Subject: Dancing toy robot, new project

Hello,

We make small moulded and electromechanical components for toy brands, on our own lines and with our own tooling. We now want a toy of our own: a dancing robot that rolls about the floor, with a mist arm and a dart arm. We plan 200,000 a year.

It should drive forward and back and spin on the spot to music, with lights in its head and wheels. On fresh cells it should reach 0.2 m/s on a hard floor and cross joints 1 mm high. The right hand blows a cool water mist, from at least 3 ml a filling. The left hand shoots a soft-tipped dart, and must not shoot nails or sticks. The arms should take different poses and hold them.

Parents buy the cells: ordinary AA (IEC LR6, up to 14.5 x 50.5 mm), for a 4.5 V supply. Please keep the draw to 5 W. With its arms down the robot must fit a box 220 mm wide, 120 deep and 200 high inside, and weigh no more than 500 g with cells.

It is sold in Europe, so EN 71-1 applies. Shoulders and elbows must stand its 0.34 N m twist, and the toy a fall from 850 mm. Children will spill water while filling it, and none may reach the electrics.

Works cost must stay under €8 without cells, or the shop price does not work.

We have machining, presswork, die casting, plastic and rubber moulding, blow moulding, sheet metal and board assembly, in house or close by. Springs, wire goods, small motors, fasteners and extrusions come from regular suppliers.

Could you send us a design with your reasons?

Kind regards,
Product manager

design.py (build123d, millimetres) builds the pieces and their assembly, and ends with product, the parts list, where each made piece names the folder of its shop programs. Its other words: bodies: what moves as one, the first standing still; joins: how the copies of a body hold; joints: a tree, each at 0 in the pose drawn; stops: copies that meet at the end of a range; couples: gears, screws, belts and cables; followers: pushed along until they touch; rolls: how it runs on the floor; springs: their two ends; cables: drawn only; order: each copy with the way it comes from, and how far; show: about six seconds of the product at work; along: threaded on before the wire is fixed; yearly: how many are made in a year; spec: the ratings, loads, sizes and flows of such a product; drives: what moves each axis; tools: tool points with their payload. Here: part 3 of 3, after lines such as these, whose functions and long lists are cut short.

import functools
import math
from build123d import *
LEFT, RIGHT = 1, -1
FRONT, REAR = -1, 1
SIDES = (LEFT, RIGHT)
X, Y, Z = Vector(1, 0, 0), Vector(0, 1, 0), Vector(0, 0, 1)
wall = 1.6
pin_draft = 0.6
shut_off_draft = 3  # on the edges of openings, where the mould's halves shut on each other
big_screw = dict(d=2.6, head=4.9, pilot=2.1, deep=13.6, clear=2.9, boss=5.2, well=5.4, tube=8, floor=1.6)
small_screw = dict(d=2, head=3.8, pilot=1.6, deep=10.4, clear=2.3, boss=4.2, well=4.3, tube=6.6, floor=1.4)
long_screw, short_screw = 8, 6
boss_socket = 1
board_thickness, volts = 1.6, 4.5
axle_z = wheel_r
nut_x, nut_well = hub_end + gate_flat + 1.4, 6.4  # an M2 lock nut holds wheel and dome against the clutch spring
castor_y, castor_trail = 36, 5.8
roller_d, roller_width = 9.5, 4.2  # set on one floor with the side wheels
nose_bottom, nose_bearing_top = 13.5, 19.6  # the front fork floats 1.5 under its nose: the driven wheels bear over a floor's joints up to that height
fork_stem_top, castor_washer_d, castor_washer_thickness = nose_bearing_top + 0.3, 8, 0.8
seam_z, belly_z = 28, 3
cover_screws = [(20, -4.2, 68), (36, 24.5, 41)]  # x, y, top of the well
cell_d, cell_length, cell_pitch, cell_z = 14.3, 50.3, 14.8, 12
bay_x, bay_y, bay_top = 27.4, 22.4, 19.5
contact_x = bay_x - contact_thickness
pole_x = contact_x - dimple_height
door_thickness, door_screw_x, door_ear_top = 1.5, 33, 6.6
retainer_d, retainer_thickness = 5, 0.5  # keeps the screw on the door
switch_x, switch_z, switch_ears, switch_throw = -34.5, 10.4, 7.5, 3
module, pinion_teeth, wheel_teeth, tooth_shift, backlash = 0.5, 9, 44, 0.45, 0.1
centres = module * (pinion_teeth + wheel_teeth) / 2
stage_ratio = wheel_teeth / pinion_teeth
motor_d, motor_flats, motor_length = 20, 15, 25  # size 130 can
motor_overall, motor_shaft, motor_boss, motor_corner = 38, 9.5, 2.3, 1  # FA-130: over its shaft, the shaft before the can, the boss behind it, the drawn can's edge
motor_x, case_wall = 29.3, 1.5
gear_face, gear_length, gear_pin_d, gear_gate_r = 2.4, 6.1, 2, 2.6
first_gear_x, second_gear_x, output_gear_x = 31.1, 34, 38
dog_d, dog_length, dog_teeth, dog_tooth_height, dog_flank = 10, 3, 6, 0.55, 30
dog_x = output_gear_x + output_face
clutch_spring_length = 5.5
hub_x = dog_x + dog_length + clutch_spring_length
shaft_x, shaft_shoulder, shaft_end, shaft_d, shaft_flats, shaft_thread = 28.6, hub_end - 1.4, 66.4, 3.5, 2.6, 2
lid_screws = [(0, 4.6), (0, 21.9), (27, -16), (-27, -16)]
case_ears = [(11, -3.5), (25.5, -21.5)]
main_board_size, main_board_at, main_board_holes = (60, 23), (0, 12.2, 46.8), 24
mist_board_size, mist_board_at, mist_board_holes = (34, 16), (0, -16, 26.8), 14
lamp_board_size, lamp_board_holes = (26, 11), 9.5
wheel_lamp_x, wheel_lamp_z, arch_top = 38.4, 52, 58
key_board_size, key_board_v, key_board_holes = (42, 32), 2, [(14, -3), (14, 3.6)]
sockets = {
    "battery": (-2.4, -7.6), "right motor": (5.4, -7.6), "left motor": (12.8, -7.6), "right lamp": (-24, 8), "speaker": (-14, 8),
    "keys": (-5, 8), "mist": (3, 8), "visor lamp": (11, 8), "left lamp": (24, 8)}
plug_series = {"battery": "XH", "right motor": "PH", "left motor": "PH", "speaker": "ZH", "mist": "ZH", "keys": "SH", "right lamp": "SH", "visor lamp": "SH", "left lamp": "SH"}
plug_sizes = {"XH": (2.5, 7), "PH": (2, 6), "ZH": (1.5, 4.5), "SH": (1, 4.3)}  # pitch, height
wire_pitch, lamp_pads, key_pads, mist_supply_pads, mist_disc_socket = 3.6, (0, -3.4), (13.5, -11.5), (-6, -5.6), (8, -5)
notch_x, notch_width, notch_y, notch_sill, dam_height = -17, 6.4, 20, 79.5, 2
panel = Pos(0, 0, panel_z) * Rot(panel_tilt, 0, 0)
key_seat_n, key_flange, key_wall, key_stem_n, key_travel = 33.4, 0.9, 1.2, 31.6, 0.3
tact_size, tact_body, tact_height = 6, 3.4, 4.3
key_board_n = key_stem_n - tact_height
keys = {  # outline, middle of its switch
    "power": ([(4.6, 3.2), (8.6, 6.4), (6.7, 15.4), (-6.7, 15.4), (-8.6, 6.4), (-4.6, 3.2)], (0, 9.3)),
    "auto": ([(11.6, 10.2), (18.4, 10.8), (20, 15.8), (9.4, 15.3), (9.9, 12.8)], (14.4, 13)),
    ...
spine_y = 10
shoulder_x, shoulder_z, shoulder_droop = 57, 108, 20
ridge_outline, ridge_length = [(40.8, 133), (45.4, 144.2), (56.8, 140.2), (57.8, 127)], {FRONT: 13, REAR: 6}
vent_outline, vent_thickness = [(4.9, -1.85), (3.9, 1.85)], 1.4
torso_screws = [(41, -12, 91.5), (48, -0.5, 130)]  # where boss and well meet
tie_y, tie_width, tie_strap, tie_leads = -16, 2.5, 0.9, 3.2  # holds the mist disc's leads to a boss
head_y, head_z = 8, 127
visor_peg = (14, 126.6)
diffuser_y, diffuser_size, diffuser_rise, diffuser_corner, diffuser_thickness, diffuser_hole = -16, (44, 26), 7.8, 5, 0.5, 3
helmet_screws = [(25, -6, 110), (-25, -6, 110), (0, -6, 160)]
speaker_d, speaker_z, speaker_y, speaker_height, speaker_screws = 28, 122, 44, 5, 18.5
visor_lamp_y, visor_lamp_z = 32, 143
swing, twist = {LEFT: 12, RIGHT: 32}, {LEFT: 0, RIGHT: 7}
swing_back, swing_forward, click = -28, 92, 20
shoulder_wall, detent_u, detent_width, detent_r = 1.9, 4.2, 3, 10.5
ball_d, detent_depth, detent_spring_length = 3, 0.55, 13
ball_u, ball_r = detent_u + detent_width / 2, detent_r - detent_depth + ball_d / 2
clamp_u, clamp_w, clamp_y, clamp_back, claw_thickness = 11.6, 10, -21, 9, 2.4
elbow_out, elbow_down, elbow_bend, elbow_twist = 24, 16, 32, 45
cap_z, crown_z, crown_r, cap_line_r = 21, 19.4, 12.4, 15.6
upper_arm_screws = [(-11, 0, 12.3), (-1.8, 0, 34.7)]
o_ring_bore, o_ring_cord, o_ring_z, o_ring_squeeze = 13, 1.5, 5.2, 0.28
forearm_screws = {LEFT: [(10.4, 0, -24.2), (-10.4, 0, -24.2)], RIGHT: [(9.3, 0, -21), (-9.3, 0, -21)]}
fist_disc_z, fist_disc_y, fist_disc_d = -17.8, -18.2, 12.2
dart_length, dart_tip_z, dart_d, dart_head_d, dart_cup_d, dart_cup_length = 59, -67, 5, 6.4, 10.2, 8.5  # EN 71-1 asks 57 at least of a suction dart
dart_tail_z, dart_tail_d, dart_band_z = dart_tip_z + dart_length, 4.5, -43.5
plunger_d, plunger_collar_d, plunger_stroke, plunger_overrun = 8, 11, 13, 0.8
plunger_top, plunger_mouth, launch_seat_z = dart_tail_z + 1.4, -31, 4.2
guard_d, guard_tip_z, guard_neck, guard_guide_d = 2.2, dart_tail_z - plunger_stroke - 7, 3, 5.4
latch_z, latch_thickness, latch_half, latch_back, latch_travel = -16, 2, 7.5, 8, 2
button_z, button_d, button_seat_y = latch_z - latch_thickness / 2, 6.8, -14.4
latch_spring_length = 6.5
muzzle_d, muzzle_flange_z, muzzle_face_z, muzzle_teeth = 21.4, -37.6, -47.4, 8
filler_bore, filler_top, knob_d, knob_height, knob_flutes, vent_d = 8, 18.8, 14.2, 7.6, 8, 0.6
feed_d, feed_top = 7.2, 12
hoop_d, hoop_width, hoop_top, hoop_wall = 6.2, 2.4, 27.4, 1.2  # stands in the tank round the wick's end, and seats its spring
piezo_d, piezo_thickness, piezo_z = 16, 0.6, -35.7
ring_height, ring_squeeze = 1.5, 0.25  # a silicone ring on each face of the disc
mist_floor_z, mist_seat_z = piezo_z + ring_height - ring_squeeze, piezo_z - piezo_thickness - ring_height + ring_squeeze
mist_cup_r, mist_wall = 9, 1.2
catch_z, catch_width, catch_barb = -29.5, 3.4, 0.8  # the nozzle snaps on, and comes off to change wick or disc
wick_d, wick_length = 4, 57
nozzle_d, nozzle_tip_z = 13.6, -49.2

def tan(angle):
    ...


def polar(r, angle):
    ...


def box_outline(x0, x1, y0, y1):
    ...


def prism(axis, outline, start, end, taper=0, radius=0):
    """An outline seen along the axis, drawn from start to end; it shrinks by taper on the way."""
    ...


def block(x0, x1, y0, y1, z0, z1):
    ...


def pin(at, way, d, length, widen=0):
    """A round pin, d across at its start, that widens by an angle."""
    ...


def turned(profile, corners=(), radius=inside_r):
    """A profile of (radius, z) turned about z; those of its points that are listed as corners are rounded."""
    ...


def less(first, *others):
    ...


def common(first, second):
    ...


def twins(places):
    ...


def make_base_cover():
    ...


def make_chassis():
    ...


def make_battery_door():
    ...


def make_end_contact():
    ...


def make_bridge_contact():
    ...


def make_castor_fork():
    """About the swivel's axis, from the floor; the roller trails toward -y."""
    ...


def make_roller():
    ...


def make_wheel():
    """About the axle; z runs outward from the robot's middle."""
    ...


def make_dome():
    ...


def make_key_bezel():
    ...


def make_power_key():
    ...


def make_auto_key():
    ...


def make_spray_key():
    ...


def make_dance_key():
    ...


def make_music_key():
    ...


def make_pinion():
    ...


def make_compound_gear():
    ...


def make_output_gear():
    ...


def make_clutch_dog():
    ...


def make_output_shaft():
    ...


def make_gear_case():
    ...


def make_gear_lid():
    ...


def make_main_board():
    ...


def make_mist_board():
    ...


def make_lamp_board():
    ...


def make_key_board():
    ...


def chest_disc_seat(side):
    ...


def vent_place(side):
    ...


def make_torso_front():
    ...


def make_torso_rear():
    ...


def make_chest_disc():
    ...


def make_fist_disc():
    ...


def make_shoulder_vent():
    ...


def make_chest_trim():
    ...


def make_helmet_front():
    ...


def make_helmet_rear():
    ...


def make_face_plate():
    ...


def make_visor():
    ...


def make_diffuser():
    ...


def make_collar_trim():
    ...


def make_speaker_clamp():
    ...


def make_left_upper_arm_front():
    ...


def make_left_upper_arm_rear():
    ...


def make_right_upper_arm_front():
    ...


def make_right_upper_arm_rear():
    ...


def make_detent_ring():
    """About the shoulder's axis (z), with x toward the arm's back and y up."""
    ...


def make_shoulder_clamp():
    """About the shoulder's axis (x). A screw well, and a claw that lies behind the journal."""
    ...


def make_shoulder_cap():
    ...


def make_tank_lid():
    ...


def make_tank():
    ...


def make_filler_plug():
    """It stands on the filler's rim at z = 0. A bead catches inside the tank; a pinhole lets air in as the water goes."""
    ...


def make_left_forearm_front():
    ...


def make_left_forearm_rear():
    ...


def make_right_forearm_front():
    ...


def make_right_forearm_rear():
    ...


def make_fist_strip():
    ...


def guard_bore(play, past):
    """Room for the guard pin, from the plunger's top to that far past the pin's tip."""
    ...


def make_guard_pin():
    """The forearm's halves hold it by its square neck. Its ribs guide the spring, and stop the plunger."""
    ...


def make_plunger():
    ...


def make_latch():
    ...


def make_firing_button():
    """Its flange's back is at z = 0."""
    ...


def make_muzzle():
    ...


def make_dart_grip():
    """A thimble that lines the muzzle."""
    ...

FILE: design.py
def make_dart_shaft():
    head, r, tail = dart_tip_z + dart_cup_length, dart_d / 2, dart_tail_d / 2
    with BuildPart() as shaft:
        add(turned([(0, dart_tail_z), (tail - 0.2, dart_tail_z), (tail, dart_tail_z - 0.5), (tail, dart_band_z + 1), (r, dart_band_z), (r, head + 2.7), (dart_head_d / 2, head + 2.5), (dart_head_d / 2, head), (1.7, head), (1.7, head - 1.6), (2.1, head - 1.8), (1.8, head - 3.8), (0, head - 3.8)]))
        # Hollow for the guard pin, and fluted, where the arm hides it
        flutes = [block(a * 0.6, a * 3, b * 0.6, b * 3, guard_tip_z - 2.4, dart_band_z + 2) for a in SIDES for b in SIDES]
        add(flutes + [guard_bore(0.25, 1)], mode=Mode.SUBTRACT)
    return shaft.part


def make_dart_cup():
    head, r = dart_tip_z + dart_cup_length, dart_head_d / 2
    with BuildPart() as cup:
        outside = [(r, head), (r + 0.1, dart_tip_z + 3), (dart_cup_d / 2 - 0.5, dart_tip_z + 1.5), (dart_cup_d / 2, dart_tip_z + 0.4), (dart_cup_d / 2, dart_tip_z), (dart_cup_d / 2 - 0.9, dart_tip_z), (2.6, dart_tip_z + 1.6), (0, dart_tip_z + 2.2)]
        add(turned(outside + [(0, head - 3.8), (1.8, head - 3.8), (2.1, head - 1.8), (1.7, head - 1.6), (1.7, head)]))
    return cup.part


# ---------------------------------------------------------------- mist unit


def wick_bore(grow=0):
    return pin((0, 0, hoop_top - hoop_wall + grow), -Z, wick_d + 0.2 + 2 * grow, hoop_top - mist_floor_z + grow, 0.5)


def hoop_flats():
    """They open the wick's bore to the water, and lean apart toward the hoop's foot."""
    top, foot, half = hoop_top + 0.1, feed_top + 0.4, hoop_width / 2
    wide = half + (top - foot) * tan(shut_off_draft)
    return [prism("x", [(way * half, top), (way * 4, top), (way * 4, foot), (way * wide, foot)], -4, 4) for way in SIDES]


def make_feed_tube():
    """The wick runs through it from the water to the disc. Its foot is a cup that carries the nozzle's two catches."""
    r, hoop, cup, floor = feed_d / 2, hoop_d / 2, mist_cup_r, mist_floor_z + 1.4
    with BuildPart() as tube:
        stem = [(0, hoop_top), (hoop - 0.4, hoop_top), (hoop - 0.15, hoop_top - 0.4), (hoop, feed_top), (r - 0.2, feed_top), (r, feed_top - 0.3), (r, feed_top - 3), (r + 0.4, floor)]
        add(turned(stem + [(cup - mist_wall - 0.1, floor), (cup - mist_wall, catch_z), (cup, catch_z), (cup - 0.1, mist_floor_z), (0, mist_floor_z)]))
        barbs = turned([(cup - 0.5, catch_z), (cup + catch_barb, catch_z), (cup + catch_barb, catch_z - 0.6), (cup - 0.5, catch_z - 3.6)])
        add(common(barbs, block(-catch_width / 2, catch_width / 2, -12, 12, mist_floor_z, catch_z)))
        add([wick_bore(), *hoop_flats()], mode=Mode.SUBTRACT)
    return tube.part


def make_disc_ring():
    """Its back is at z = 0. A bead bears on the disc, and a rim centres it; the leads leave by a gap in the rim."""
    rim, top = piezo_d / 2 + 0.1, ring_height
    with BuildPart() as ring:
        add(turned([(5.5, 0), (mist_cup_r, 0), (mist_cup_r, top), (rim, top), (rim, 0.8), (7.4, 0.8), (6.9, top), (6.3, top), (5.8, 0.8), (5.5, 0.8)]))
        add(block(rim - 0.3, mist_cup_r + 1, -1.3, 1.3, 0.8, 2), mode=Mode.SUBTRACT)
    return ring.part


def catch_windows(grow=0):
    """Through the nozzle's two loops, and down through its floor."""
    half = catch_width / 2 + 0.2 + grow
    return less(prism("z", box_outline(-half, half, -13, 13), catch_z + 0.05 + grow, mist_seat_z - 3, -shut_off_draft), pin((0, 0, catch_z + 1), -Z, 2 * mist_cup_r + 0.5, 14, -shut_off_draft))


def make_nozzle():
    r, inner, seat = nozzle_d / 2, mist_cup_r + 0.15, mist_seat_z
    outer, top, loop = inner + mist_wall + 0.1, catch_z + 1.7, catch_width / 2 + 2.3
    with BuildPart() as nozzle:
        outside = [(inner, seat), (inner + 0.1, top - 0.5), (inner + 0.4, top), (outer - 0.1, top), (outer, seat - 0.4), (outer - 0.05, seat - 1.4), (r + 0.1, seat - 1.5), (r - 0.05, nozzle_tip_z + 0.8), (r - 0.7, nozzle_tip_z)]
        add(turned(outside + [(3, nozzle_tip_z), (3, nozzle_tip_z + 1.3), (r - 1.4, nozzle_tip_z + 1.6), (r - 1.2, seat)]))
        # A cup round the rings, with a slot for the leads, and two sprung loops
        cuts = [prism("z", box_outline(way * loop, way * (loop + 1), -13, 13), seat, top + 1, -pin_draft) for way in SIDES]
        cuts += [block(way * (loop + 0.5), way * 13, -13, 13, mist_floor_z + 1.2, top + 1) for way in SIDES]
        add(cuts + [catch_windows(), prism("z", box_outline(inner - 1, 13, -1.3, 1.3), seat, top, -pin_draft)], mode=Mode.SUBTRACT)
    return nozzle.part


# ---------------------------------------------------------------- springs and bought parts

springs = {  # wire, outside, active coils, free length, fitted length
    "Clutch spring": (0.7, 6.6, 2.5, 9.2, clutch_spring_length),
    "Contact spring": (0.45, 4.6, 2.5, 5.8, contact_x + pole_x - cell_length),
    "Detent spring": (0.5, ball_d, 9, 14.8, detent_spring_length),
    "Launch spring": (0.55, 7, 11, 26.7, launch_seat_z - plunger_top),
    "Latch spring": (0.3, 3.6, 6, 10, latch_spring_length),
    "Wick spring": (0.25, 3.8, 5, 9, hoop_top - hoop_wall - piezo_z - wick_length)}


def make_spring(name):
    wire, outside, _, _, length = springs[name]
    with BuildPart() as spring:
        with BuildSketch():
            Circle(outside / 2)
            Circle(outside / 2 - wire, mode=Mode.SUBTRACT)
        extrude(amount=length)
    return spring.part


def make_clutch_spring():
    return make_spring("Clutch spring")


def make_contact_spring():
    return make_spring("Contact spring")


def make_detent_spring():
    return make_spring("Detent spring")


def make_launch_spring():
    return make_spring("Launch spring")


def make_latch_spring():
    return make_spring("Latch spring")


def make_wick_spring():
    return make_spring("Wick spring")


def make_screw(screw, length):
    d, head = screw["d"], screw["head"] / 2
    with BuildPart() as part:
        add(turned([(0, -length), (0.1 * d, -length), (d / 2, 0.8 * d - length), (d / 2, 0), (head, 0), (head, 0.48 * d), (0.67 * head, 0.83 * d), (0, 0.83 * d)]))
        with BuildSketch(Plane.XY.offset(0.35 * d)):
            Rectangle(d, 0.22 * d)
            Rectangle(0.22 * d, d)
        extrude(amount=d, mode=Mode.SUBTRACT)
    return part.part


def make_rod(d, length, bore=0):
    with BuildPart() as rod:
        with BuildSketch():
            Circle(d / 2)
            if bore:
                Circle(bore / 2, mode=Mode.SUBTRACT)
        extrude(amount=length)
    return rod.part


def make_dowel(length):
    with BuildPart() as dowel:
        add(make_rod(gear_pin_d, length))
        chamfer(dowel.edges().filter_by(GeomType.CIRCLE), 0.2)
    return dowel.part


def make_lock_nut():
    """ISO 10511 M2."""
    with BuildPart() as nut:
        with BuildSketch():
            RegularPolygon(2, 6, major_radius=False)
        extrude(amount=1.6)
        add(turned([(0, 1.6), (1.9, 1.6), (1.6, 2.2), (0, 2.2)]))
        Hole(shaft_thread / 2)
    return nut.part


def make_cell():
    r = cell_d / 2
    with BuildPart() as cell:
        add(turned([(0, 0), (r - 0.4, 0), (r, 0.5), (r, 48.6), (r - 0.4, 49.1), (2.55, 49.1), (2.55, cell_length), (0, cell_length)]))
    return cell.part


def make_motor():
    with BuildPart() as motor:
        with BuildSketch():
            Circle(motor_d / 2)
            Rectangle(motor_d, motor_flats, mode=Mode.INTERSECT)
        extrude(amount=-motor_length)
        fillet(motor.edges().group_by(Axis.Z)[-1], motor_corner)
        add([pin((0, 0, 0), Z, 6, 1.6), pin((0, 0, -motor_length), -Z, 10, motor_boss)])
        add(pin((0, 0, 1.6), -Z, gear_pin_d + 0.06, motor_overall), mode=Mode.SUBTRACT)
    return motor.part


def make_rotor():
    with BuildPart() as rotor:
        add(pin((0, 0, motor_shaft), -Z, gear_pin_d, motor_overall))
    return rotor.part


def make_tact_switch():
    with BuildPart() as switch:
        Box(tact_size, tact_size, tact_body, align=(Align.CENTER, Align.CENTER, Align.MIN))
        add(pin((0, 0, 2), Z, 3.6, 2), mode=Mode.SUBTRACT)
    return switch.part


def make_tact_stem():
    with BuildPart() as stem:
        add(pin((0, 0, 2 + key_travel), Z, 3.5, tact_height - 2 - key_travel))
    return stem.part


def make_slide_switch():
    """Its ears lie on z = 0; the knob points down."""
    with BuildPart() as switch:
        with BuildSketch():
            Rectangle(5.8, 19.6)
            with Locations((0, -switch_ears), (0, switch_ears)):
                Circle(small_screw["clear"] / 2, mode=Mode.SUBTRACT)
        extrude(amount=0.5)
        Box(5.8, 10.6, 5, align=(Align.CENTER, Align.CENTER, Align.MIN))
        add(block(-1.55, 1.55, -1.5 - switch_throw / 2, 1.5 + switch_throw / 2, 0, 3), mode=Mode.SUBTRACT)
    return switch.part


def make_switch_knob():
    with BuildPart() as knob:
        add(block(-1.5, 1.5, -1.5, 1.5, -8, 2.95))
    return knob.part


def make_speaker():
    """Its face is at z = 0, its magnet behind."""
    r = speaker_d / 2
    with BuildPart() as speaker:
        add(turned([(0, -1), (r - 1.5, -0.4), (r - 1.5, 0), (r, 0), (r, -2.2), (7, -3), (7, -speaker_height), (0, -speaker_height)]))
    return speaker.part


def make_cable_tie():
    """Round a boss on z, and round the leads that lie beside it on +y."""
    r = big_screw["boss"] / 2 + 0.1
    with BuildPart() as tie:
        with BuildSketch():
            for strap, mode in ((tie_strap, Mode.ADD), (0, Mode.SUBTRACT)):
                Circle(r + strap, mode=mode)
                with Locations((0, tie_leads - 0.5)):
                    RectangleRounded(1.8 + 2 * strap, 2 + 2 * strap, 0.4 + strap, mode=mode)
            with Locations((r + 2, 0)):
                Rectangle(3.4, 4)
        extrude(amount=tie_width)
    return tie.part


def make_o_ring():
    with BuildPart() as ring:
        Torus((o_ring_bore + o_ring_cord) / 2, o_ring_cord / 2)
    return ring.part


def make_ball():
    with BuildPart() as steel_ball:
        Sphere(ball_d / 2)
    return steel_ball.part


# ---------------------------------------------------------------- where the pieces sit


def facing(at, way, across=None):
    """A place whose z points that way."""
    return Plane(at, x_dir=across, z_dir=way).location


def on_axle(side, x=0, y=0, turn=0):
    return facing((side * x, y, axle_z), X * side, Y) * Rot(0, 0, turn)


socket_of = {side: Pos(side * shoulder_x, spine_y, shoulder_z) * Rot(0, side * shoulder_droop, 0) for side in SIDES}
swung = {side: socket_of[side] * Rot(-swing[side], 0, 0) for side in SIDES}
arm = {side: swung[side] * Pos(side * elbow_out, 0, -elbow_down) * Rot(0, -side * elbow_bend, 0) for side in SIDES}
forearm = {side: arm[side] * Rot(0, 0, twist[side]) for side in SIDES}
castor = {FRONT: Pos(0, -castor_y, 0), REAR: Pos(0, castor_y, 0) * Rot(0, 0, 180)}
roller_at = (0, -castor_trail, roller_d / 2)
cell_ways = [(-cell_pitch, -1), (0, 1), (cell_pitch, -1)]  # y, and the way that the plus pole points
wheel_lamp = {side: facing((side * wheel_lamp_x, 0, wheel_lamp_z), X * side, Y * side) for side in SIDES}
visor_lamp = facing((0, visor_lamp_y, visor_lamp_z), -Y, X)
key_board = panel * Pos(0, key_board_v, key_board_n - board_thickness)
tie = facing((-torso_screws[0][0], tie_y + tie_width, torso_screws[0][2]), -Y, X)
button_back = button_seat_y + 1.2
big_head, small_head = (boss_socket + screw["floor"] for screw in (big_screw, small_screw))

if __name__ == "__main__":
    wheel, dome, fork, roller, cell = make_wheel(), make_dome(), make_castor_fork(), make_roller(), make_cell()
    motor, rotor, pinion, gear, output_gear = make_motor(), make_rotor(), make_pinion(), make_compound_gear(), make_output_gear()
    shaft, dog, clutch_spring, gear_pin, roller_pin = make_output_shaft(), make_clutch_dog(), make_clutch_spring(), make_dowel(12), make_dowel(10)

    contact, bridge, contact_spring, lamp_board = make_end_contact(), make_bridge_contact(), make_contact_spring(), make_lamp_board()
    tact_switch, tact_stem, chest_disc, vent = make_tact_switch(), make_tact_stem(), make_chest_disc(), make_shoulder_vent()
    detent_ring, detent_ball, detent_spring, o_ring = make_detent_ring(), make_ball(), make_detent_spring(), make_o_ring()
    shell_screw, castor_screw, screw = make_screw(big_screw, long_screw), make_screw(big_screw, short_screw), make_screw(small_screw, short_screw)
    washer, lock_nut = make_rod(castor_washer_d, castor_washer_thickness, 2.7), make_lock_nut()
    shoulder_clamp, disc_ring = make_shoulder_clamp(), make_disc_ring()
    vent_y = spine_y - ridge_length[FRONT] + 0.2 - vent_thickness / 2
    assembly = Compound(children=[
        Location() * make_chassis(),  # Chassis-1
        Location() * make_base_cover(),  # Base cover-1
        *[facing((x, y, top - big_head), -Z) * shell_screw for x, y, top in twins(cover_screws)],  # Cover screw
        Location() * make_battery_door(),  # Battery door-1
        facing((door_screw_x, 0, door_ear_top - 1.4), -Z) * shell_screw,  # Door screw-1
        Pos(door_screw_x, 0, door_ear_top) * make_rod(retainer_d, retainer_thickness, big_screw["d"]),  # Door washer-1
        *[facing((side * bay_x, -side * cell_pitch, cell_z), X * -side, Z) * contact for side in SIDES],  # End contact
        *[facing((side * bay_x, side * cell_pitch / 2, cell_z), X * -side, Z) * bridge for side in SIDES],  # Bridge contact
        *[facing((-way * contact_x, y, cell_z), X * way) * contact_spring for y, way in cell_ways],  # Contact spring
        *[facing((way * (pole_x - cell_length), y, cell_z), X * way) * cell for y, way in cell_ways],  # Cell
        Pos(switch_x, 0, switch_z) * make_slide_switch(),  # Main switch-1
        Pos(switch_x, switch_throw / 2, switch_z) * make_switch_knob(),  # Switch knob-1
        *[Pos(switch_x, y, switch_z + 0.5) * screw for y in (-switch_ears, switch_ears)],  # Switch screw
        *[place * fork for place in castor.values()],  # Castor fork
        *[place * facing(roller_at, X) * roller for place in castor.values()],  # Roller
        *[place * facing(roller_at, X) * Pos(0, 0, -5) * roller_pin for place in castor.values()],  # Roller pin
        *[place * Pos(0, 0, fork_stem_top) * washer for place in castor.values()],  # Castor washer
        *[place * Pos(0, 0, fork_stem_top + castor_washer_thickness) * castor_screw for place in castor.values()],  # Castor screw
        Pos(0, 0, axle_z) * make_gear_case(),  # Gear case-1
        Pos(0, 0, axle_z) * make_gear_lid(),  # Gear lid-1
        *[Pos(x, y, axle_z + wall) * screw for x, y in lid_screws],  # Lid screw
        *[Pos(x, y, axle_z) * screw for x, y in twins(case_ears)],  # Gearbox screw
        *[on_axle(side, motor_x, centres) * motor for side in SIDES],  # Motor
        *[on_axle(side, motor_x, centres) * rotor for side in SIDES],  # Rotor
        *[on_axle(side, first_gear_x, centres) * pinion for side in SIDES],  # Pinion
        *[on_axle(side, x, y) * gear for side in SIDES for x, y in ((first_gear_x, 0), (second_gear_x, -centres))],  # Compound gear
        *[on_axle(side, motor_x + 0.4, -centres) * gear_pin for side in SIDES],  # Gear pin
        *[on_axle(side, output_gear_x, turn=180 / wheel_teeth) * output_gear for side in SIDES],  # Output gear
        *[on_axle(side, dog_x, turn=180 / wheel_teeth) * dog for side in SIDES],  # Clutch dog
        *[on_axle(side, dog_x + dog_length) * clutch_spring for side in SIDES],  # Clutch spring
        *[on_axle(side, turn=180 / wheel_teeth) * shaft for side in SIDES],  # Output shaft
        *[on_axle(side, turn=180 / wheel_teeth) * wheel for side in SIDES],  # Wheel
        *[on_axle(side) * dome for side in SIDES],  # Dome
        *[on_axle(side, nut_x) * lock_nut for side in SIDES],  # Wheel nut
        Pos(main_board_at) * make_main_board(),  # Main board-1
        *[Pos(main_board_at) * Pos(side * main_board_holes, 0, board_thickness) * screw for side in SIDES],  # Main board screw
        Pos(mist_board_at) * make_mist_board(),  # Mist board-1
        *[Pos(mist_board_at) * Pos(side * mist_board_holes, 0, board_thickness) * screw for side in SIDES],  # Mist board screw
        *[place * lamp_board for place in wheel_lamp.values()],  # Lamp board
        panel * make_key_bezel(),  # Key bezel-1
        panel * make_power_key(),  # Power key-1
        panel * make_auto_key(),  # Auto key-1
        panel * make_spray_key(),  # Spray key-1
        panel * make_dance_key(),  # Dance key-1
        panel * make_music_key(),  # Music key-1
        key_board * make_key_board(),  # Key board-1
        *[panel * Pos(*at, key_board_n) * tact_switch for _, at in keys.values()],  # Tact switch
        *[panel * Pos(*at, key_board_n) * tact_stem for _, at in keys.values()],  # Tact stem
        *[panel * facing((x, v, key_board_n - board_thickness), -Z) * screw for x, v in twins(key_board_holes)],  # Key board screw
        Location() * make_torso_front(),  # Torso front-1
        Location() * make_torso_rear(),  # Torso rear-1
        *[facing((x, y + big_head, z), Y) * shell_screw for x, y, z in twins(torso_screws)],  # Torso screw
        tie * make_cable_tie(),  # Cable tie-1
        *[chest_disc_seat(side) * chest_disc for side in SIDES],  # Chest disc
        *[Pos(0, vent_y, 0) * vent_place(side) * vent for side in SIDES],  # Shoulder vent
        Location() * make_chest_trim(),  # Chest trim-1
        Location() * make_helmet_front(),  # Helmet front-1
        Location() * make_helmet_rear(),  # Helmet rear-1
        *[facing((x, y + big_head, z), Y) * shell_screw for x, y, z in helmet_screws],  # Helmet screw
        Location() * make_face_plate(),  # Face plate-1
        Location() * make_visor(),  # Visor-1
        facing((0, diffuser_y + diffuser_thickness, visor_peg[1]), -Y, X) * make_diffuser(),  # Diffuser-1
        Location() * make_collar_trim(),  # Collar trim-1
        visor_lamp * lamp_board,  # Lamp board-3
        *[facing((side * lamp_board_holes, visor_lamp_y - board_thickness, visor_lamp_z), -Y) * screw for side in SIDES],  # Lamp screw
        facing((0, speaker_y, speaker_z), Y) * make_speaker(),  # Speaker-1
        facing((0, speaker_y - speaker_height, speaker_z), -Y, X) * make_speaker_clamp(),  # Speaker clamp-1
        *[facing((side * speaker_screws, speaker_y - speaker_height - wall, speaker_z), -Y) * screw for side in SIDES],  # Speaker screw
        *[swung[side] * facing((-side * ball_u - detent_width / 2, 0, 0), X, Y) * detent_ring for side in SIDES],  # Detent ring
        *[socket_of[side] * Pos(-side * ball_u, -ball_r, 0) * detent_ball for side in SIDES],  # Detent ball
        *[socket_of[side] * facing((-side * ball_u, -ball_r - ball_d / 2, 0), -Y) * detent_spring for side in SIDES],  # Detent spring
        *[socket_of[side] * Pos(-side * clamp_u, 0, 0) * shoulder_clamp for side in SIDES],  # Shoulder clamp
        *[socket_of[side] * facing((-side * clamp_u, clamp_y + small_head, clamp_w), Y) * screw for side in SIDES],  # Clamp screw
        arm[LEFT] * make_left_upper_arm_front(),  # Left upper arm front-1
        arm[LEFT] * make_left_upper_arm_rear(),  # Left upper arm rear-1
        arm[RIGHT] * make_right_upper_arm_front(),  # Right upper arm front-1
        arm[RIGHT] * make_right_upper_arm_rear(),  # Right upper arm rear-1
        *[arm[side] * facing((side * x, small_head, z), Y) * screw for side in SIDES for x, _, z in upper_arm_screws],  # Upper arm screw
        *[arm[side] * Pos(0, 0, o_ring_z) * o_ring for side in SIDES],  # Elbow ring
        forearm[LEFT] * make_left_forearm_front(),  # Left forearm front-1
        forearm[LEFT] * make_left_forearm_rear(),  # Left forearm rear-1
        forearm[RIGHT] * make_right_forearm_front(),  # Right forearm front-1
        forearm[RIGHT] * make_right_forearm_rear(),  # Right forearm rear-1
        *[forearm[side] * facing((x, small_head, z), Y) * screw for side in SIDES for x, _, z in forearm_screws[side]],  # Forearm screw
        arm[LEFT] * make_shoulder_cap(),  # Shoulder cap-1
        forearm[LEFT] * make_muzzle(),  # Muzzle-1
        forearm[LEFT] * make_dart_grip(),  # Dart grip-1
        forearm[LEFT] * make_plunger(),  # Plunger-1
        forearm[LEFT] * Pos(0, 0, plunger_top) * make_launch_spring(),  # Launch spring-1
        forearm[LEFT] * make_guard_pin(),  # Guard pin-1
        forearm[LEFT] * make_latch(),  # Latch-1
        forearm[LEFT] * facing((0, latch_back, button_z), Y) * make_latch_spring(),  # Latch spring-1
        forearm[LEFT] * facing((0, button_back, button_z), -Y, X) * make_firing_button(),  # Firing button-1
        forearm[LEFT] * make_dart_shaft(),  # Dart shaft-1
        forearm[LEFT] * make_dart_cup(),  # Dart cup-1
        arm[RIGHT] * make_tank_lid(),  # Tank lid-1
        arm[RIGHT] * make_tank(),  # Tank-1
        arm[RIGHT] * facing((-filler_top, 0, cap_z), -X) * make_filler_plug(),  # Filler plug-1
        arm[RIGHT] * make_feed_tube(),  # Feed tube-1
        arm[RIGHT] * Pos(0, 0, piezo_z + wick_length) * make_wick_spring(),  # Wick spring-1
        arm[RIGHT] * Pos(0, 0, piezo_z) * make_rod(wick_d, wick_length),  # Wick-1
        *[arm[RIGHT] * facing((0, 0, z), Z * way, X) * disc_ring for z, way in ((mist_floor_z, -1), (mist_seat_z, 1))],  # Disc ring
        arm[RIGHT] * Pos(0, 0, piezo_z - piezo_thickness) * make_rod(piezo_d, piezo_thickness),  # Mist disc-1
        arm[RIGHT] * make_nozzle(),  # Nozzle-1
        forearm[RIGHT] * Pos(0, fist_disc_y, fist_disc_z) * make_fist_disc(),  # Fist disc-1
        forearm[RIGHT] * make_fist_strip(),  # Fist strip-1
    ])


# ---------------------------------------------------------------- the product

cream, grey, pale_grey, dark_grey = "#eeecd9 plastic", "#a0a1a8 plastic", "#b4bac6 plastic", "#4b4c4f plastic"
green, dark_green, slate, teal = "#24584e plastic", "#18241f plastic", "#2a3d48 plastic", "#12505a plastic"
white, black = "white plastic", "black plastic"
names = {LEFT: "left", RIGHT: "right"}
number = {LEFT: 1, RIGHT: 2}
ends = {FRONT: ("front", 1), REAR: ("rear", 2)}


def made(material, finish, *pieces, **more):
    return {name: {"folder": name.lower().replace(" ", "_"), "material": material, "finish": finish, **more} for name in pieces}


def bought(what, *pieces, **more):
    return {name: {"bought": what, **more} for name in pieces}


def copies(name, *numbers):
    return [f"{name}-{n}" for n in numbers]


def point(place, *at):
    return [round(v, 3) for v in (place * Pos(*at)).position]


def way(place, *along):
    return [round(v, 5) for v in (place * Pos(*along)).position - place.position]


def put(what, coming_from=None, travel=30, **more):
    step = {"put": [what] if isinstance(what, str) else what, **more}
    return {**step, "from": list(coming_from), "travel": travel} if coming_from else step


def hinge(name, on, moves, at, axis, **more):
    return {"name": name, "type": "hinge", "on": on, "moves": moves, "at": at, "axis": axis, **more}


def slide(name, on, moves, at, axis, travel, **more):
    return {"name": name, "type": "slide", "on": on, "moves": moves, "at": at, "axis": axis, "range": travel, **more}


pieces = {
    **made("ABS", cream, "Base cover", "Torso front", "Torso rear", "Helmet front", "Helmet rear", "Castor fork", "Nozzle"),
    **made("ABS", grey, "Chassis", "Battery door", *(f"{side} {link} {half}" for side in ("Left", "Right") for link in ("upper arm", "forearm") for half in ("front", "rear"))),
    **made("ABS", pale_grey, *(f"{name.capitalize()} key" for name in keys)),
    **made("ABS", dark_grey, "Wheel"),
    **made("ABS", dark_green, "Key bezel", "Face plate"),
    **made("ABS", green, "Chest disc", "Shoulder vent", "Fist disc", "Fist strip", "Firing button"),
    **made("ABS", slate, "Collar trim", "Chest trim"),
    **made("ABS", teal, "Shoulder cap", "Tank lid", "Tank", "Muzzle"),
    **made("ABS", black, "Gear case", "Gear lid", "Speaker clamp", "Shoulder clamp"),
    **made("ABS", white, "Feed tube"),
    **made("PC", "#2468c0 plastic", "Visor"),
    **made("PC", "clear", "Dome"),
    **made("acetal (POM)", cream, "Roller"),
    **made("acetal (POM)", white, "Compound gear", "Clutch dog", "Detent ring", "Plunger", "Latch"),
    **made("PA6", white, "Pinion", "Output gear", "Guard pin"),
    **made("PP", "#f2c01e plastic", "Dart shaft"),
    **made("PC", white, "Diffuser"),
    **made("TPE", "#e0402a plastic", "Dart cup"),
    **made("silicone", teal, "Filler plug"),
    **made("silicone", white, "Disc ring"),
    **made("silicone", black, "Dart grip"),
    **made("cold-heading steel C10C", "nickel", "Output shaft", threads=[{"male": True, "d": shaft_thread, "pitch": 0.4, "from": [0, 0, shaft_shoulder + 0.4], "to": [0, 0, shaft_end]}]),
    **made("brass C260", "nickel", "End contact", "Bridge contact", set=True),
    **made("spring steel", "steel", "Clutch spring", "Launch spring", "Latch spring"),
    **made("stainless spring steel 301", "stainless steel", "Detent spring"),  # spills from the filler reach the right shoulder
    **made("spring steel", "nickel", "Contact spring"),
    **made("stainless steel 304", "stainless steel", "Wick spring"),
    **made("FR4", "green", "Main board", "Key board", "Mist board", "Lamp board"),
    **bought("TAPPING 2.6x8", "Cover screw", "Torso screw", "Helmet screw", "Door screw"),
    **bought("TAPPING 2.6x6", "Castor screw"),
    **bought("ISO10511 M2", "Wheel nut"),
    **bought("push-on retaining washer 2.6 x 5 x 0.5", "Door washer", finish=white, material="PA6"),
    **bought("TAPPING 2x6", "Switch screw", "Lid screw", "Gearbox screw", "Main board screw", "Mist board screw", "Key board screw", "Lamp screw", "Speaker screw", "Clamp screw", "Upper arm screw", "Forearm screw"),
    **bought("ISO2338 2x12", "Gear pin"),
    **bought("knurled pin 2 x 10", "Roller pin", finish="steel", material="steel"),
    **bought("cable tie 2.5 x 100", "Cable tie", finish=white, material="PA6"),
    **bought("large washer ISO 7093 M2.5, 2.7 x 8 x 0.8", "Castor washer", finish="zinc steel", material="steel"),
    **bought("stainless steel ball 3", "Detent ball", finish="stainless steel", material="stainless steel 420"),
    **bought("ORING 13x1.5", "Elbow ring"),
    **bought("CELL AA", "Cell", grams=23),
    **bought("DC motor size 130, 4.5 V 0.3 A, 9800 rpm, knurled shaft", "Motor", finish="steel", material="steel", grams=16),
    **bought("DC motor size 130, 4.5 V 0.3 A, 9800 rpm, knurled shaft", "Rotor", finish="steel", material="steel", grams=0.8),
    **bought("slide switch SS-12F15, 6 V 3 A", "Main switch", finish="steel", material="steel", grams=0.8),
    **bought("slide switch SS-12F15, 6 V 3 A", "Switch knob", finish=black, material="PA6", grams=0.1),
    **bought("tact switch 6 x 6 x 4.3, 1.6 N, spring return, 12 V 50 mA", "Tact switch", finish=black, material="PA6", grams=0.2),
    **bought("tact switch 6 x 6 x 4.3, 1.6 N, spring return, 12 V 50 mA", "Tact stem", finish=black, material="PA6", grams=0.03),
    **bought("speaker 28 mm, 8 ohm 0.5 W", "Speaker", finish=black, material="steel", grams=5),
    **bought("piezo mist disc 16 mm, 110 kHz 1.5 W, with a PicoBlade plug on its leads", "Mist disc", finish="stainless steel", material="stainless steel 304", grams=0.6),
    **bought("cotton wick 4 x 57", "Wick", finish="white felt", material="felt", grams=0.1),
}

bodies = {"frame": ["Chassis-1"], "switch knob": ["Switch knob-1"]}
joints = [slide("main switch", "frame", "switch knob", [switch_x, 0, switch_z], [0, -1, 0], [0, switch_throw], holds_by=["Switch knob-1", "Main switch-1"])]
stops, couples, drives, followers, spring_ends = [], [], [], [], []
joins = [
    ["Key bezel-1", "Base cover-1", "glue"], ["Visor-1", "Face plate-1", "glue"], ["Cable tie-1", "Torso front-1", "tie"], ["Diffuser-1", "Face plate-1", "glue"],
    ["Chest trim-1", "Torso front-1", "glue"], ["Collar trim-1", "Helmet front-1", "glue"],
    ["Fist disc-1", "Right forearm front-1", "glue"], ["Fist strip-1", "Right forearm front-1", "glue"],
    ["Tank-1", "Tank lid-1", "weld"], ["Feed tube-1", "Tank-1", "glue"], ["Nozzle-1", "Feed tube-1", "snap"],  # an ultrasonic weld, solvent cement
    ["Filler plug-1", "Tank lid-1", "press"], ["Firing button-1", "Latch-1", "press"], ["Dart cup-1", "Dart shaft-1", "overmould"],
    ["Contact spring-1", "End contact-1", "solder"], ["Contact spring-2", "Bridge contact-2", "solder"], ["Contact spring-3", "Bridge contact-1", "solder"],
    *([plate, "Chassis-1", "stake"] for plate in copies("End contact", 1, 2) + copies("Bridge contact", 1, 2))]

for n, (name, (_, at)) in enumerate(keys.items(), 1):
    bodies[f"{name} key"] = [f"{name.capitalize()} key-1", f"Tact stem-{n}"]
    joints.append(slide(f"{name} key", "frame", f"{name} key", point(panel, *at, key_stem_n), way(panel, 0, 0, -1), [0, key_travel], holds_by="hand"))  # the switch's own spring brings it back
    joins.append([f"Tact switch-{n}", "Key board-1", "solder"])

for end, (name, n) in ends.items():
    bodies[f"{name} fork"] = [f"{piece}-{n}" for piece in ("Castor fork", "Roller pin", "Castor washer", "Castor screw")]
    bodies[f"{name} roller"] = [f"Roller-{n}"]
    joints.append(hinge(f"{name} swivel", "frame", f"{name} fork", point(castor[end], 0, 0, nose_bottom), [0, 0, 1]))
    joints.append(hinge(f"{name} roller", f"{name} fork", f"{name} roller", point(castor[end], *roller_at), [1, 0, 0]))
    joins.append([f"Roller pin-{n}", f"Castor fork-{n}", "press"])

for side, s in names.items():
    n, S = number[side], s.capitalize()
    first, second = copies("Compound gear", 2 * n - 1, 2 * n)
    bodies[f"{s} wheel"] = [f"{piece}-{n}" for piece in ("Wheel", "Dome", "Wheel nut", "Output shaft", "Output gear", "Clutch dog", "Clutch spring")]
    bodies |= {f"{s} second gear": [second], f"{s} first gear": [first], f"{s} rotor": [f"Rotor-{n}", f"Pinion-{n}"], f"{s} ball": [f"Detent ball-{n}"]}
    bodies[f"{s} upper arm"] = [f"{S} upper arm front-1", f"{S} upper arm rear-1", f"Detent ring-{n}", *copies("Upper arm screw", 2 * n - 1, 2 * n)]
    bodies[f"{s} forearm"] = [f"{S} forearm front-1", f"{S} forearm rear-1", f"Elbow ring-{n}", *copies("Forearm screw", 2 * n - 1, 2 * n)]
    for link, x, y in (("wheel", hub_x, 0), ("second gear", second_gear_x, -centres), ("first gear", first_gear_x, 0), ("rotor", motor_x, centres)):
        joints.append(hinge(f"{s} {link}", "frame", f"{s} {link}", [side * x, y, axle_z], [1, 0, 0]))
    for follows, drive, between in (("second gear", "wheel", [second, f"Output gear-{n}"]), ("first gear", "second gear", [first, second]), ("rotor", "first gear", [f"Pinion-{n}", first])):
        couples.append({"follows": f"{s} {follows}", "drive": f"{s} {drive}", "ratio": -stage_ratio, "between": between})
    # 0.6 mN m running, times 117 at 65 %; the clutch slips at the peak; 8600 rpm under that load / 117
    drives.append({"joint": f"{s} wheel", "by": [f"Motor-{n}", f"Rotor-{n}"], "rated": 0.045, "peak": 0.09, "speed": 440, "brake": False})
    joints.append(hinge(f"{s} shoulder", "frame", f"{s} upper arm", point(socket_of[side], 0, 0, 0), way(socket_of[side], -1, 0, 0), range=[swing_back - swing[side], swing_forward - swing[side]], holds_by=[f"Detent ball-{n}", f"Detent ring-{n}"]))
    joints.append(hinge(f"{s} elbow", f"{s} upper arm", f"{s} forearm", point(arm[side], 0, 0, 0), way(arm[side], 0, 0, 1), range=[-elbow_twist - twist[side], elbow_twist - twist[side]], holds_by=[f"Elbow ring-{n}", f"{S} upper arm front-1"]))
    joints.append(slide(f"{s} detent", "frame", f"{s} ball", point(socket_of[side], -side * ball_u, -ball_r, 0), [0, -1, 0], [0, detent_depth + 0.1]))
    followers.append({"joint": f"{s} detent", "between": [f"Detent ball-{n}", f"Detent ring-{n}"], "toward": -1})
    stops += [{"joint": f"{s} shoulder", "at": limit - swing[side], "between": [f"Detent ring-{n}", "Torso front-1"]} for limit in (swing_back, swing_forward)]
    stops += [{"joint": f"{s} elbow", "at": -half * side * elbow_twist - twist[side], "between": [f"{S} forearm {name}-1", f"{S} upper arm {name}-1"]} for half, (name, _) in ends.items()]
    seat = -ball_r - ball_d / 2
    spring_ends.append({"copy": f"Detent spring-{n}", "from": ["frame", point(socket_of[side], -side * ball_u, seat - detent_spring_length, 0)], "to": [f"{s} ball", point(socket_of[side], -side * ball_u, seat, 0)]})
    joins += [[f"Pinion-{n}", f"Rotor-{n}", "press"], [f"Detent ring-{n}", f"{S} upper arm front-1", "press"]]
    joins += [[f"Chest disc-{n}", "Torso front-1", "glue"], [f"Shoulder vent-{n}", "Torso front-1", "glue"]]

left, right = forearm[LEFT], arm[RIGHT]
bodies["left upper arm"] += ["Shoulder cap-1"]
bodies["left forearm"] += ["Muzzle-1", "Dart grip-1", "Guard pin-1", "Launch spring-1", "Latch spring-1"]
bodies["right upper arm"] += [f"{piece}-1" for piece in ("Tank lid", "Tank", "Filler plug", "Feed tube", "Wick spring", "Wick", "Mist disc", "Nozzle")] + copies("Disc ring", 1, 2)
bodies["right forearm"] += ["Fist disc-1", "Fist strip-1"]
bodies |= {"latch": ["Latch-1", "Firing button-1"], "plunger": ["Plunger-1"], "dart": ["Dart shaft-1", "Dart cup-1"]}
joints += [
    slide("firing button", "left forearm", "latch", point(left, 0, button_seat_y, button_z), way(left, 0, 1, 0), [0, latch_travel]),
    slide("plunger", "left forearm", "plunger", point(left, 0, 0, latch_z), way(left, 0, 0, -1), [-plunger_overrun, plunger_stroke], after={"firing button": latch_travel}, holds_by=["Latch-1", "Plunger-1"]),
    slide("dart", "plunger", "dart", point(left, 0, 0, dart_tail_z), way(left, 0, 0, -1), [0, 45], comes_out=True, after={"left shoulder": 3 * click}, holds_by=["Dart shaft-1", "Dart grip-1"])]
stops += [
    {"joint": "firing button", "at": 0, "between": ["Firing button-1", "Left forearm front-1"]},
    {"joint": "firing button", "at": latch_travel, "between": ["Latch-1", "Left forearm rear-1"]},
    {"joint": "plunger", "at": plunger_stroke, "between": ["Plunger-1", "Left forearm front-1"]},
    {"joint": "plunger", "at": -plunger_overrun, "between": ["Plunger-1", "Guard pin-1"]}]
spring_ends += [
    {"copy": "Launch spring-1", "from": ["left forearm", point(left, 0, 0, launch_seat_z)], "to": ["plunger", point(left, 0, 0, plunger_top)]},
    {"copy": "Latch spring-1", "from": ["left forearm", point(left, 0, latch_back + latch_spring_length, button_z)], "to": ["latch", point(left, 0, latch_back, button_z)]}]

UP, DOWN, BACK, FORE = (0, 0, 1), (0, 0, -1), (0, 1, 0), (0, -1, 0)
top_lift = 60
inward = way(panel, 0, 0, -1)


def drive_train_steps(side):
    n, out, inner = number[side], (side, 0, 0), (-side, 0, 0)
    steps = [
        put(f"Output shaft-{n}"), put(f"Output gear-{n}", out, 22), put(f"Clutch dog-{n}", out, 20), put(f"Clutch spring-{n}", out, 18),
        put(f"Compound gear-{2 * n}", inner, 14), put(f"Gear pin-{n}", inner, 16), put(f"Compound gear-{2 * n - 1}", inner, 12),
        {"group": f"motor {n}", "steps": [put([f"Motor-{n}", f"Rotor-{n}"]), put(f"Pinion-{n}", out, 10)]}, put(f"@motor {n}", inner, 10)]
    return [{"group": f"train {n}", "steps": steps}, put(f"@train {n}", UP)]


def arm_steps(side):
    n, S, place = number[side], names[side].capitalize(), arm[side]
    back, fore, up, down = (way(forearm[side], *along) for along in (BACK, FORE, UP, DOWN))
    behind = way(place, *BACK)
    if side == LEFT:
        works = [put("Left forearm front-1"),
                 {"group": "launcher", "steps": [put("Latch-1"), put("Firing button-1", fore, 8), put("Plunger-1", up, 22), put("Launch spring-1", up, 16), put("Guard pin-1", up, 36)]},
                 {"group": "muzzle", "steps": [put("Muzzle-1"), put("Dart grip-1", up, 12)]},
                 put("@launcher", back), put("@muzzle", back), put("Latch spring-1", back, 12), put("Left forearm rear-1", back)]
        cap = [put("@forearm 1", behind), put("Shoulder cap-1", behind, 40)]
    else:
        works = [put("Right forearm front-1"), put(["Fist disc-1", "Fist strip-1"], fore, 10),
                 {"group": "mist head", "steps": [put("Feed tube-1"), put("Wick spring-1", down, 65), put("Wick-1", down, 60), put("Disc ring-1", down, 8), put("Mist disc-1", down, 8), put("Disc ring-2", down, 8), put("Nozzle-1", down, 12)]},
                 put("@mist head", back), put("Right forearm rear-1", back)]
        cap = [put("@forearm 2", behind, 40)]
    works += [put(copies("Forearm screw", 2 * n - 1, 2 * n), back, 25), put(f"Elbow ring-{n}", up, 26)]
    if side == RIGHT:
        outward = way(place, -1, 0, 0)
        works += [{"group": "tank", "steps": [put("Tank-1"), put("Tank lid-1", outward, 12), put("Filler plug-1", outward, 10)]}, put("@tank", up, 20)]
    steps = [put(f"{S} upper arm front-1"), {"group": f"forearm {n}", "steps": works}, *cap, put(f"{S} upper arm rear-1", behind, 40)]
    steps += [put(copies("Upper arm screw", 2 * n - 1, 2 * n), behind, 25), put(f"Detent ring-{n}", way(socket_of[side], -side, 0, 0), 12)]
    fitting = [put(f"Detent spring-{n}", BACK, 32), put(f"Detent ball-{n}", BACK, 18), put(f"@arm {n}", BACK, 60), put(f"Shoulder clamp-{n}", BACK, 40), put(f"Clamp screw-{n}", BACK, 40)]
    return [{"group": f"arm {n}", "steps": steps}, *fitting]


def castor_steps(n):
    return [{"group": f"castor {n}", "steps": [put(f"Castor fork-{n}"), put(f"Roller-{n}", DOWN, 12), put(f"Roller pin-{n}", (1, 0, 0), 12)]},
            put(f"@castor {n}", DOWN, 12), put(f"Castor washer-{n}", UP, 16), put(f"Castor screw-{n}", UP, 22)]


def contact_steps(plate, spring, side):
    return [{"group": spring, "steps": [put(plate), put(spring, (-side, 0, 0), 5)]}, put(f"@{spring}", DOWN, 20)]


order = [
    put("Chassis-1"),
    *contact_steps("End contact-1", "Contact spring-1", LEFT), *contact_steps("Bridge contact-1", "Contact spring-3", LEFT), *contact_steps("Bridge contact-2", "Contact spring-2", RIGHT),
    put("End contact-2", DOWN, 20), put(["Main switch-1", "Switch knob-1"], UP), put(copies("Switch screw", 1, 2), UP),
    *castor_steps(1), *castor_steps(2), put("Mist board-1", UP, 20), put(copies("Mist board screw", 1, 2), UP, 25),
    {"group": "gearbox", "steps": [put("Gear case-1"), *drive_train_steps(LEFT), *drive_train_steps(RIGHT), put("Gear lid-1", UP), put(copies("Lid screw", 1, 2, 3, 4), UP, 20)]},
    put("@gearbox", UP, 55), put(copies("Gearbox screw", 1, 2, 3, 4), UP), put(copies("Lamp board", 1, 2), UP, 12), put("Main board-1", UP, 25), put(copies("Main board screw", 1, 2), UP, 15),
    *(put(f"{piece}-{number[side]}", (side, 0, 0), 20) for piece in ("Wheel", "Dome", "Wheel nut") for side in SIDES),
    # The top is built on the loose cover, whose underside is open: the leads of head and arm are passed through the waist and hang out below
    {"group": "top", "steps": [
        put("Base cover-1"),
        {"group": "keys", "steps": [
            put("Key bezel-1"), put([f"{name.capitalize()} key-1" for name in keys], inward, 14),
            {"group": "key board", "steps": [put("Key board-1"), *(put([f"Tact switch-{n}", f"Tact stem-{n}"], way(panel, 0, 0, 1), 8) for n in range(1, 6))]},
            put("@key board", inward, 12), put(copies("Key board screw", 1, 2, 3, 4), inward, 12)]},
        put("@keys", path=[[0, 2.8, 0], [0, 0, -55]]),
        {"group": "head", "steps": [
            put("Helmet front-1"), put("Collar trim-1", FORE, 20),
            {"group": "face", "steps": [put("Face plate-1"), put("Visor-1", BACK, 45), put("Diffuser-1", BACK)]}, put("@face", BACK, 50),
            {"group": "back of the head", "steps": [
                put("Helmet rear-1"), put("Speaker-1", FORE, 55), put("Speaker clamp-1", FORE, 50), put(copies("Speaker screw", 1, 2), FORE, 55),
                put("Lamp board-3", FORE, 45), put(copies("Lamp screw", 1, 2), FORE, 45)]},
            put("@back of the head", BACK, 20), put(copies("Helmet screw", 1, 2, 3), BACK, 60)]},
        put("@head", UP, 15),
        {"group": "chest", "steps": [put("Torso front-1"), put(["Chest trim-1", *copies("Chest disc", 1, 2), *copies("Shoulder vent", 1, 2)], FORE, 35)]},
        put("@chest", FORE, 70), *arm_steps(LEFT), *arm_steps(RIGHT), put("Cable tie-1", in_place="tied"),
        put("Torso rear-1", BACK, 70), put(copies("Torso screw", 1, 2, 3, 4), BACK, 65)]},
    # Keys, speaker, visor lamp and mist disc are plugged in while the top is held at the start of this move
    put("@top", UP, top_lift), put(copies("Cover screw", 1, 2, 3, 4), DOWN, 72),
    put(copies("Cell", 1, 2, 3), DOWN, 22),
    put("Door washer-1", DOWN, 10),  # it comes on the screw, which comes with the door
    put("Battery door-1", (1, 0, -0.4), 12, turn={"at": [-bay_x, 0, belly_z + wall], "axis": [0, 1, 0], "angle": 20}), put("Door screw-1", DOWN, 12),
    {"group": "dart", "steps": [put("Dart shaft-1"), put("Dart cup-1", way(left, 0, 0, -1), 8)]}, put("@dart", way(left, 0, 0, -1), 45)]


def cable(colour, d, *points):
    """A lead through points of the frame, or through (body, point) pairs. It leaves each along the line of its neighbours."""
    bodies_on_way, spots = zip(*((p[0], Vector(*p[1])) if isinstance(p[0], str) else ("frame", Vector(*p)) for p in points))
    legs = [(b - a).normalized() for a, b in zip(spots, spots[1:])]
    ways = [legs[0], *((a + b).normalized() for a, b in zip(legs, legs[1:])), legs[-1]]
    return {"d": d, "finish": f"{colour} plastic", "through": [[body, [round(v, 2) for v in spot], [round(v, 3) for v in along]] for body, spot, along in zip(bodies_on_way, spots, ways)]}


def plug(name, pole=0):
    """The last points of a lead that comes down into its plug on the main board."""
    (x, y), (pitch, height) = sockets[name], plug_sizes[plug_series[name]]
    return [point(Pos(main_board_at), x + pole * pitch / 2, y, board_thickness + height + up) for up in (2.5, 0)]


def landing(board, pads, pole=0, way=-1):
    """The first points of a lead that is soldered through a board, from its back (-1) or its top (1)."""
    face = board_thickness if way > 0 else 0
    return [point(board, pads[0] + pole * wire_pitch / 2, pads[1], face + way * out) for out in (0, 2)]


def in_right_arm(*points):
    return [("right upper arm", point(right, *p)) for p in points]


def slack(r, start, end, start_z, end_z):
    """A service loop in the waist, between two angles: with it the lead reaches its socket while the top is lifted."""
    steps = abs(end - start) // 45
    return [tuple(Vector(*polar(r, start + (end - start) * k / steps)) + (0, head_y, start_z + (end_z - start_z) * k / steps)) for k in range(steps + 1)]


# Supply: three AA cells, 4.5 V, 2 A at the peak, through the main switch, a JST XH plug (3 A), and a resettable fuse of 2 A and a polarity guard on the main board.
# Each motor (0.3 A, 0.7 A when its clutch slips): one bridge of the DRV8847 (1 A), by two 0.2 mm2 leads and a JST PH plug.
# Lamps (3 boards, 40 mA each): one transistor, by two-pin JST SH plugs. Keys: one input, by a three-core ribbon and a three-pin JST SH plug.
# Speaker (0.5 W): the WTN6170 voice chip, with 170 s of songs and speech, by a two-pin JST ZH plug.
# Mist disc (110 kHz, 90 V from peak to peak, 0.45 A from the cells): a Molex PicoBlade plug on the mist board, which has a tapped coil, a logic-level
# transistor and a resettable fuse of 0.75 A; a three-core ribbon with a three-pin JST ZH plug (1 A) feeds that board from behind the main fuse and guard.
# The power key and the main switch stop everything
switch_top = switch_z + 5.6
beside_gearbox = [(38.6, 11.5, 17), (40.6, 18.6, 23.4), (41, 19.6, 31), (40.4, 18.8, 39), (35, 17, 48), (27, 14, 58)]
cables = [
    cable("red", 1.1, (-bay_x, cell_pitch, 16), (-30.5, cell_pitch, 15.6), (-33.4, 11, 15.6), (-33.6, 7, switch_top), (-33.6, 3, switch_top)),
    cable("red", 1.1, (-35.6, 0, switch_top), (-35.8, 5, switch_top), *((-x, y, z) for x, y, z in beside_gearbox), (-10, 7, 62), *plug("battery", -1)),
    cable("black", 1.1, (bay_x, -cell_pitch, 16), (31, -cell_pitch, 15.4), (37, -9, 13.4), (38.8, 0, 13.4), *beside_gearbox, (5, 7, 63), *plug("battery", 1))]
for k in (-1, 0, 1):
    cables.append(cable("grey", 0.8, *landing(key_board, key_pads, 2 * k), (11 + k, -14, 42), (8 + k, -8, 55), *slack(9 + k, -60, 100, 63, 65), (k - 4.6, 19, 61), *plug("keys", 2 * k)))
    cables.append(cable("grey", 0.8, *landing(Pos(mist_board_at), mist_supply_pads, 2 * k, 1), (k - 6, -14, 40), (k - 6, -7, 55), (k - 5, 4, 66), (k + 2, 15, 61), *plug("mist", 2 * k)))
for pole, colour in ((-1, "red"), (1, "black")):
    for side, s in names.items():
        x = side * 7 + pole * 1.2
        cables.append(cable(colour, 1, (x, centres + 2, axle_z + motor_flats / 2), (x, centres - 2, 42.6), (x, 2, 43.4), (x, -2.6, 47), (x + 1, -2.6, 55), (sockets[f"{s} motor"][0] + pole, 1, 59), *plug(f"{s} motor", pole)))
        cables.append(cable(colour, 0.8, *landing(wheel_lamp[side], lamp_pads, pole), (side * 30, 6 + pole, 55), (side * 25.5, 14, 59.5 + pole / 2), *plug(f"{s} lamp", pole)))
    x = pole / 2
    cables.append(cable(colour, 0.8, *landing(visor_lamp, lamp_pads, pole), (x - 1, 34, 133), (x - 2, 13, 102), (x - 2, 7, 88), (x - 2, 7, 80), *slack(8.4 + x, 135, 765, 76.4, 69), (8 + x, 19, 62), *plug("visor lamp", pole)))
    cables.append(cable(colour, 0.8, (3 * pole, speaker_y - 2.7, speaker_z - 10), (2 * pole, 36, 109), (x + 1, 17, 98), (x + 1, 10.4, 88), (x + 1, 10.4, 80.6), *slack(11 + x, 45, 495, 77.6, 68), (x - 12.6, 19, 62), *plug("speaker", -pole)))
    y = pole * 0.4
    disc_plug = [point(Pos(mist_board_at), mist_disc_socket[0] + pole * 0.625, mist_disc_socket[1], board_thickness + up) for up in (5.7, 8)]
    # The disc's lead hangs lowest outside the notch, so that drops fall off it over a drain
    drip_loop = [(notch_x + y, 22.4, 79.2), (notch_x + y, 25, 80.6), (notch_x - 3, 27.4 + y, 80), (-27, 24.8 + y, 77.6), (y - 34.4, 14, 79.4), (y - 35.6, 0, 81), (y - 35, -14, 87), (y - 38, -20, 93.6)]
    cables.append(cable(
        colour, 0.6, *disc_plug, (6 + y, -15, 42), (3 + y, -8.5, 54), *slack(13.4 + y, -90, -590, 67, 76.6), *drip_loop,
        *(point(tie, y, tie_leads, z) for z in (tie_width + 1, 0)), (y - 41, -10, 97.4), (y - 41.4, 2, 103), (-42.4, 8.6 + y, 110.6), (-46.5, spine_y + y, 111.8), point(socket_of[RIGHT], -1, y, 0),
        *in_right_arm((7.4, y - 2.6, 25.4), (5.75, y - 3.2, 21), (5.9, y - 3, 14), (5.6, y - 1.6, 9.2), (4.3, y, 7), (4.3, y, -3), (4.5, y, -14), (4.7, y, -24), (6.6, y, -27.8), (9.6, y, -29.4), (9.9, y, -34.2), (piezo_d / 2, y, piezo_z - piezo_thickness / 2))))

product = {
    "name": "Dancing toy robot with mist and dart arms",
    "yearly": 200000,
    "pieces": pieces,
    "bodies": bodies,
    "joins": joins,
    "joints": joints,
    "stops": stops,
    "couples": couples,
    "followers": followers,
    "springs": spring_ends,
    "drives": drives,
    "rolls": {"along": [0, -1, 0], "wheels": [["left wheel", "Wheel-1"], ["right wheel", "Wheel-2"], ["front roller", "Roller-1"], ["rear roller", "Roller-2"]]},
    "tools": [{"on": "Muzzle-1", "at": point(left, 0, 0, muzzle_face_z), "payload_kg": 0.002}, {"on": "Nozzle-1", "at": point(right, 0, 0, nozzle_tip_z), "payload_kg": 0.005}],
    "cables": cables,
    "order": order,
    "show": [
        {"move": {"power key": key_travel}, "seconds": 0.2},
        {"move": {"power key": 0}, "light": True, "seconds": 0.2},
        {"move": {"roll": 160, "left shoulder": 60, "right shoulder": -40}, "seconds": 1.2},
        {"move": {"roll": 40, "left shoulder": -20, "right shoulder": 60, "left elbow": 40, "right elbow": -45}, "seconds": 1.2},
        {"move": {"roll": 120, "left shoulder": 80, "left elbow": 0, "right elbow": 30}, "seconds": 1.2},
        {"move": {"firing button": latch_travel}, "seconds": 0.3},
        {"move": {"plunger": plunger_stroke}, "seconds": 0.2},
        {"move": {"dart": 45}, "seconds": 0.3},
        {"move": {"roll": 0, "right shoulder": 0, "right elbow": 0}, "seconds": 1.2}],
    "spec": {
        "size": [176, 102, 174],
        "grams": 400,
        "volts": volts,
        "watts": 5,
        "loads": [{"joint": f"{s} {axis}", "newton_metres": 0.34} for s in names.values() for axis in ("shoulder", "elbow")],  # the torque test of EN 71-1
        "flows": [{"of": "water", "bar": 0.006, "in": point(right, -11, 0, cap_z), "out": point(right, 0, wick_d, cap_z - 3), "bore": 2.5}]},  # from the filler to the wick, which draws it on to the disc
}
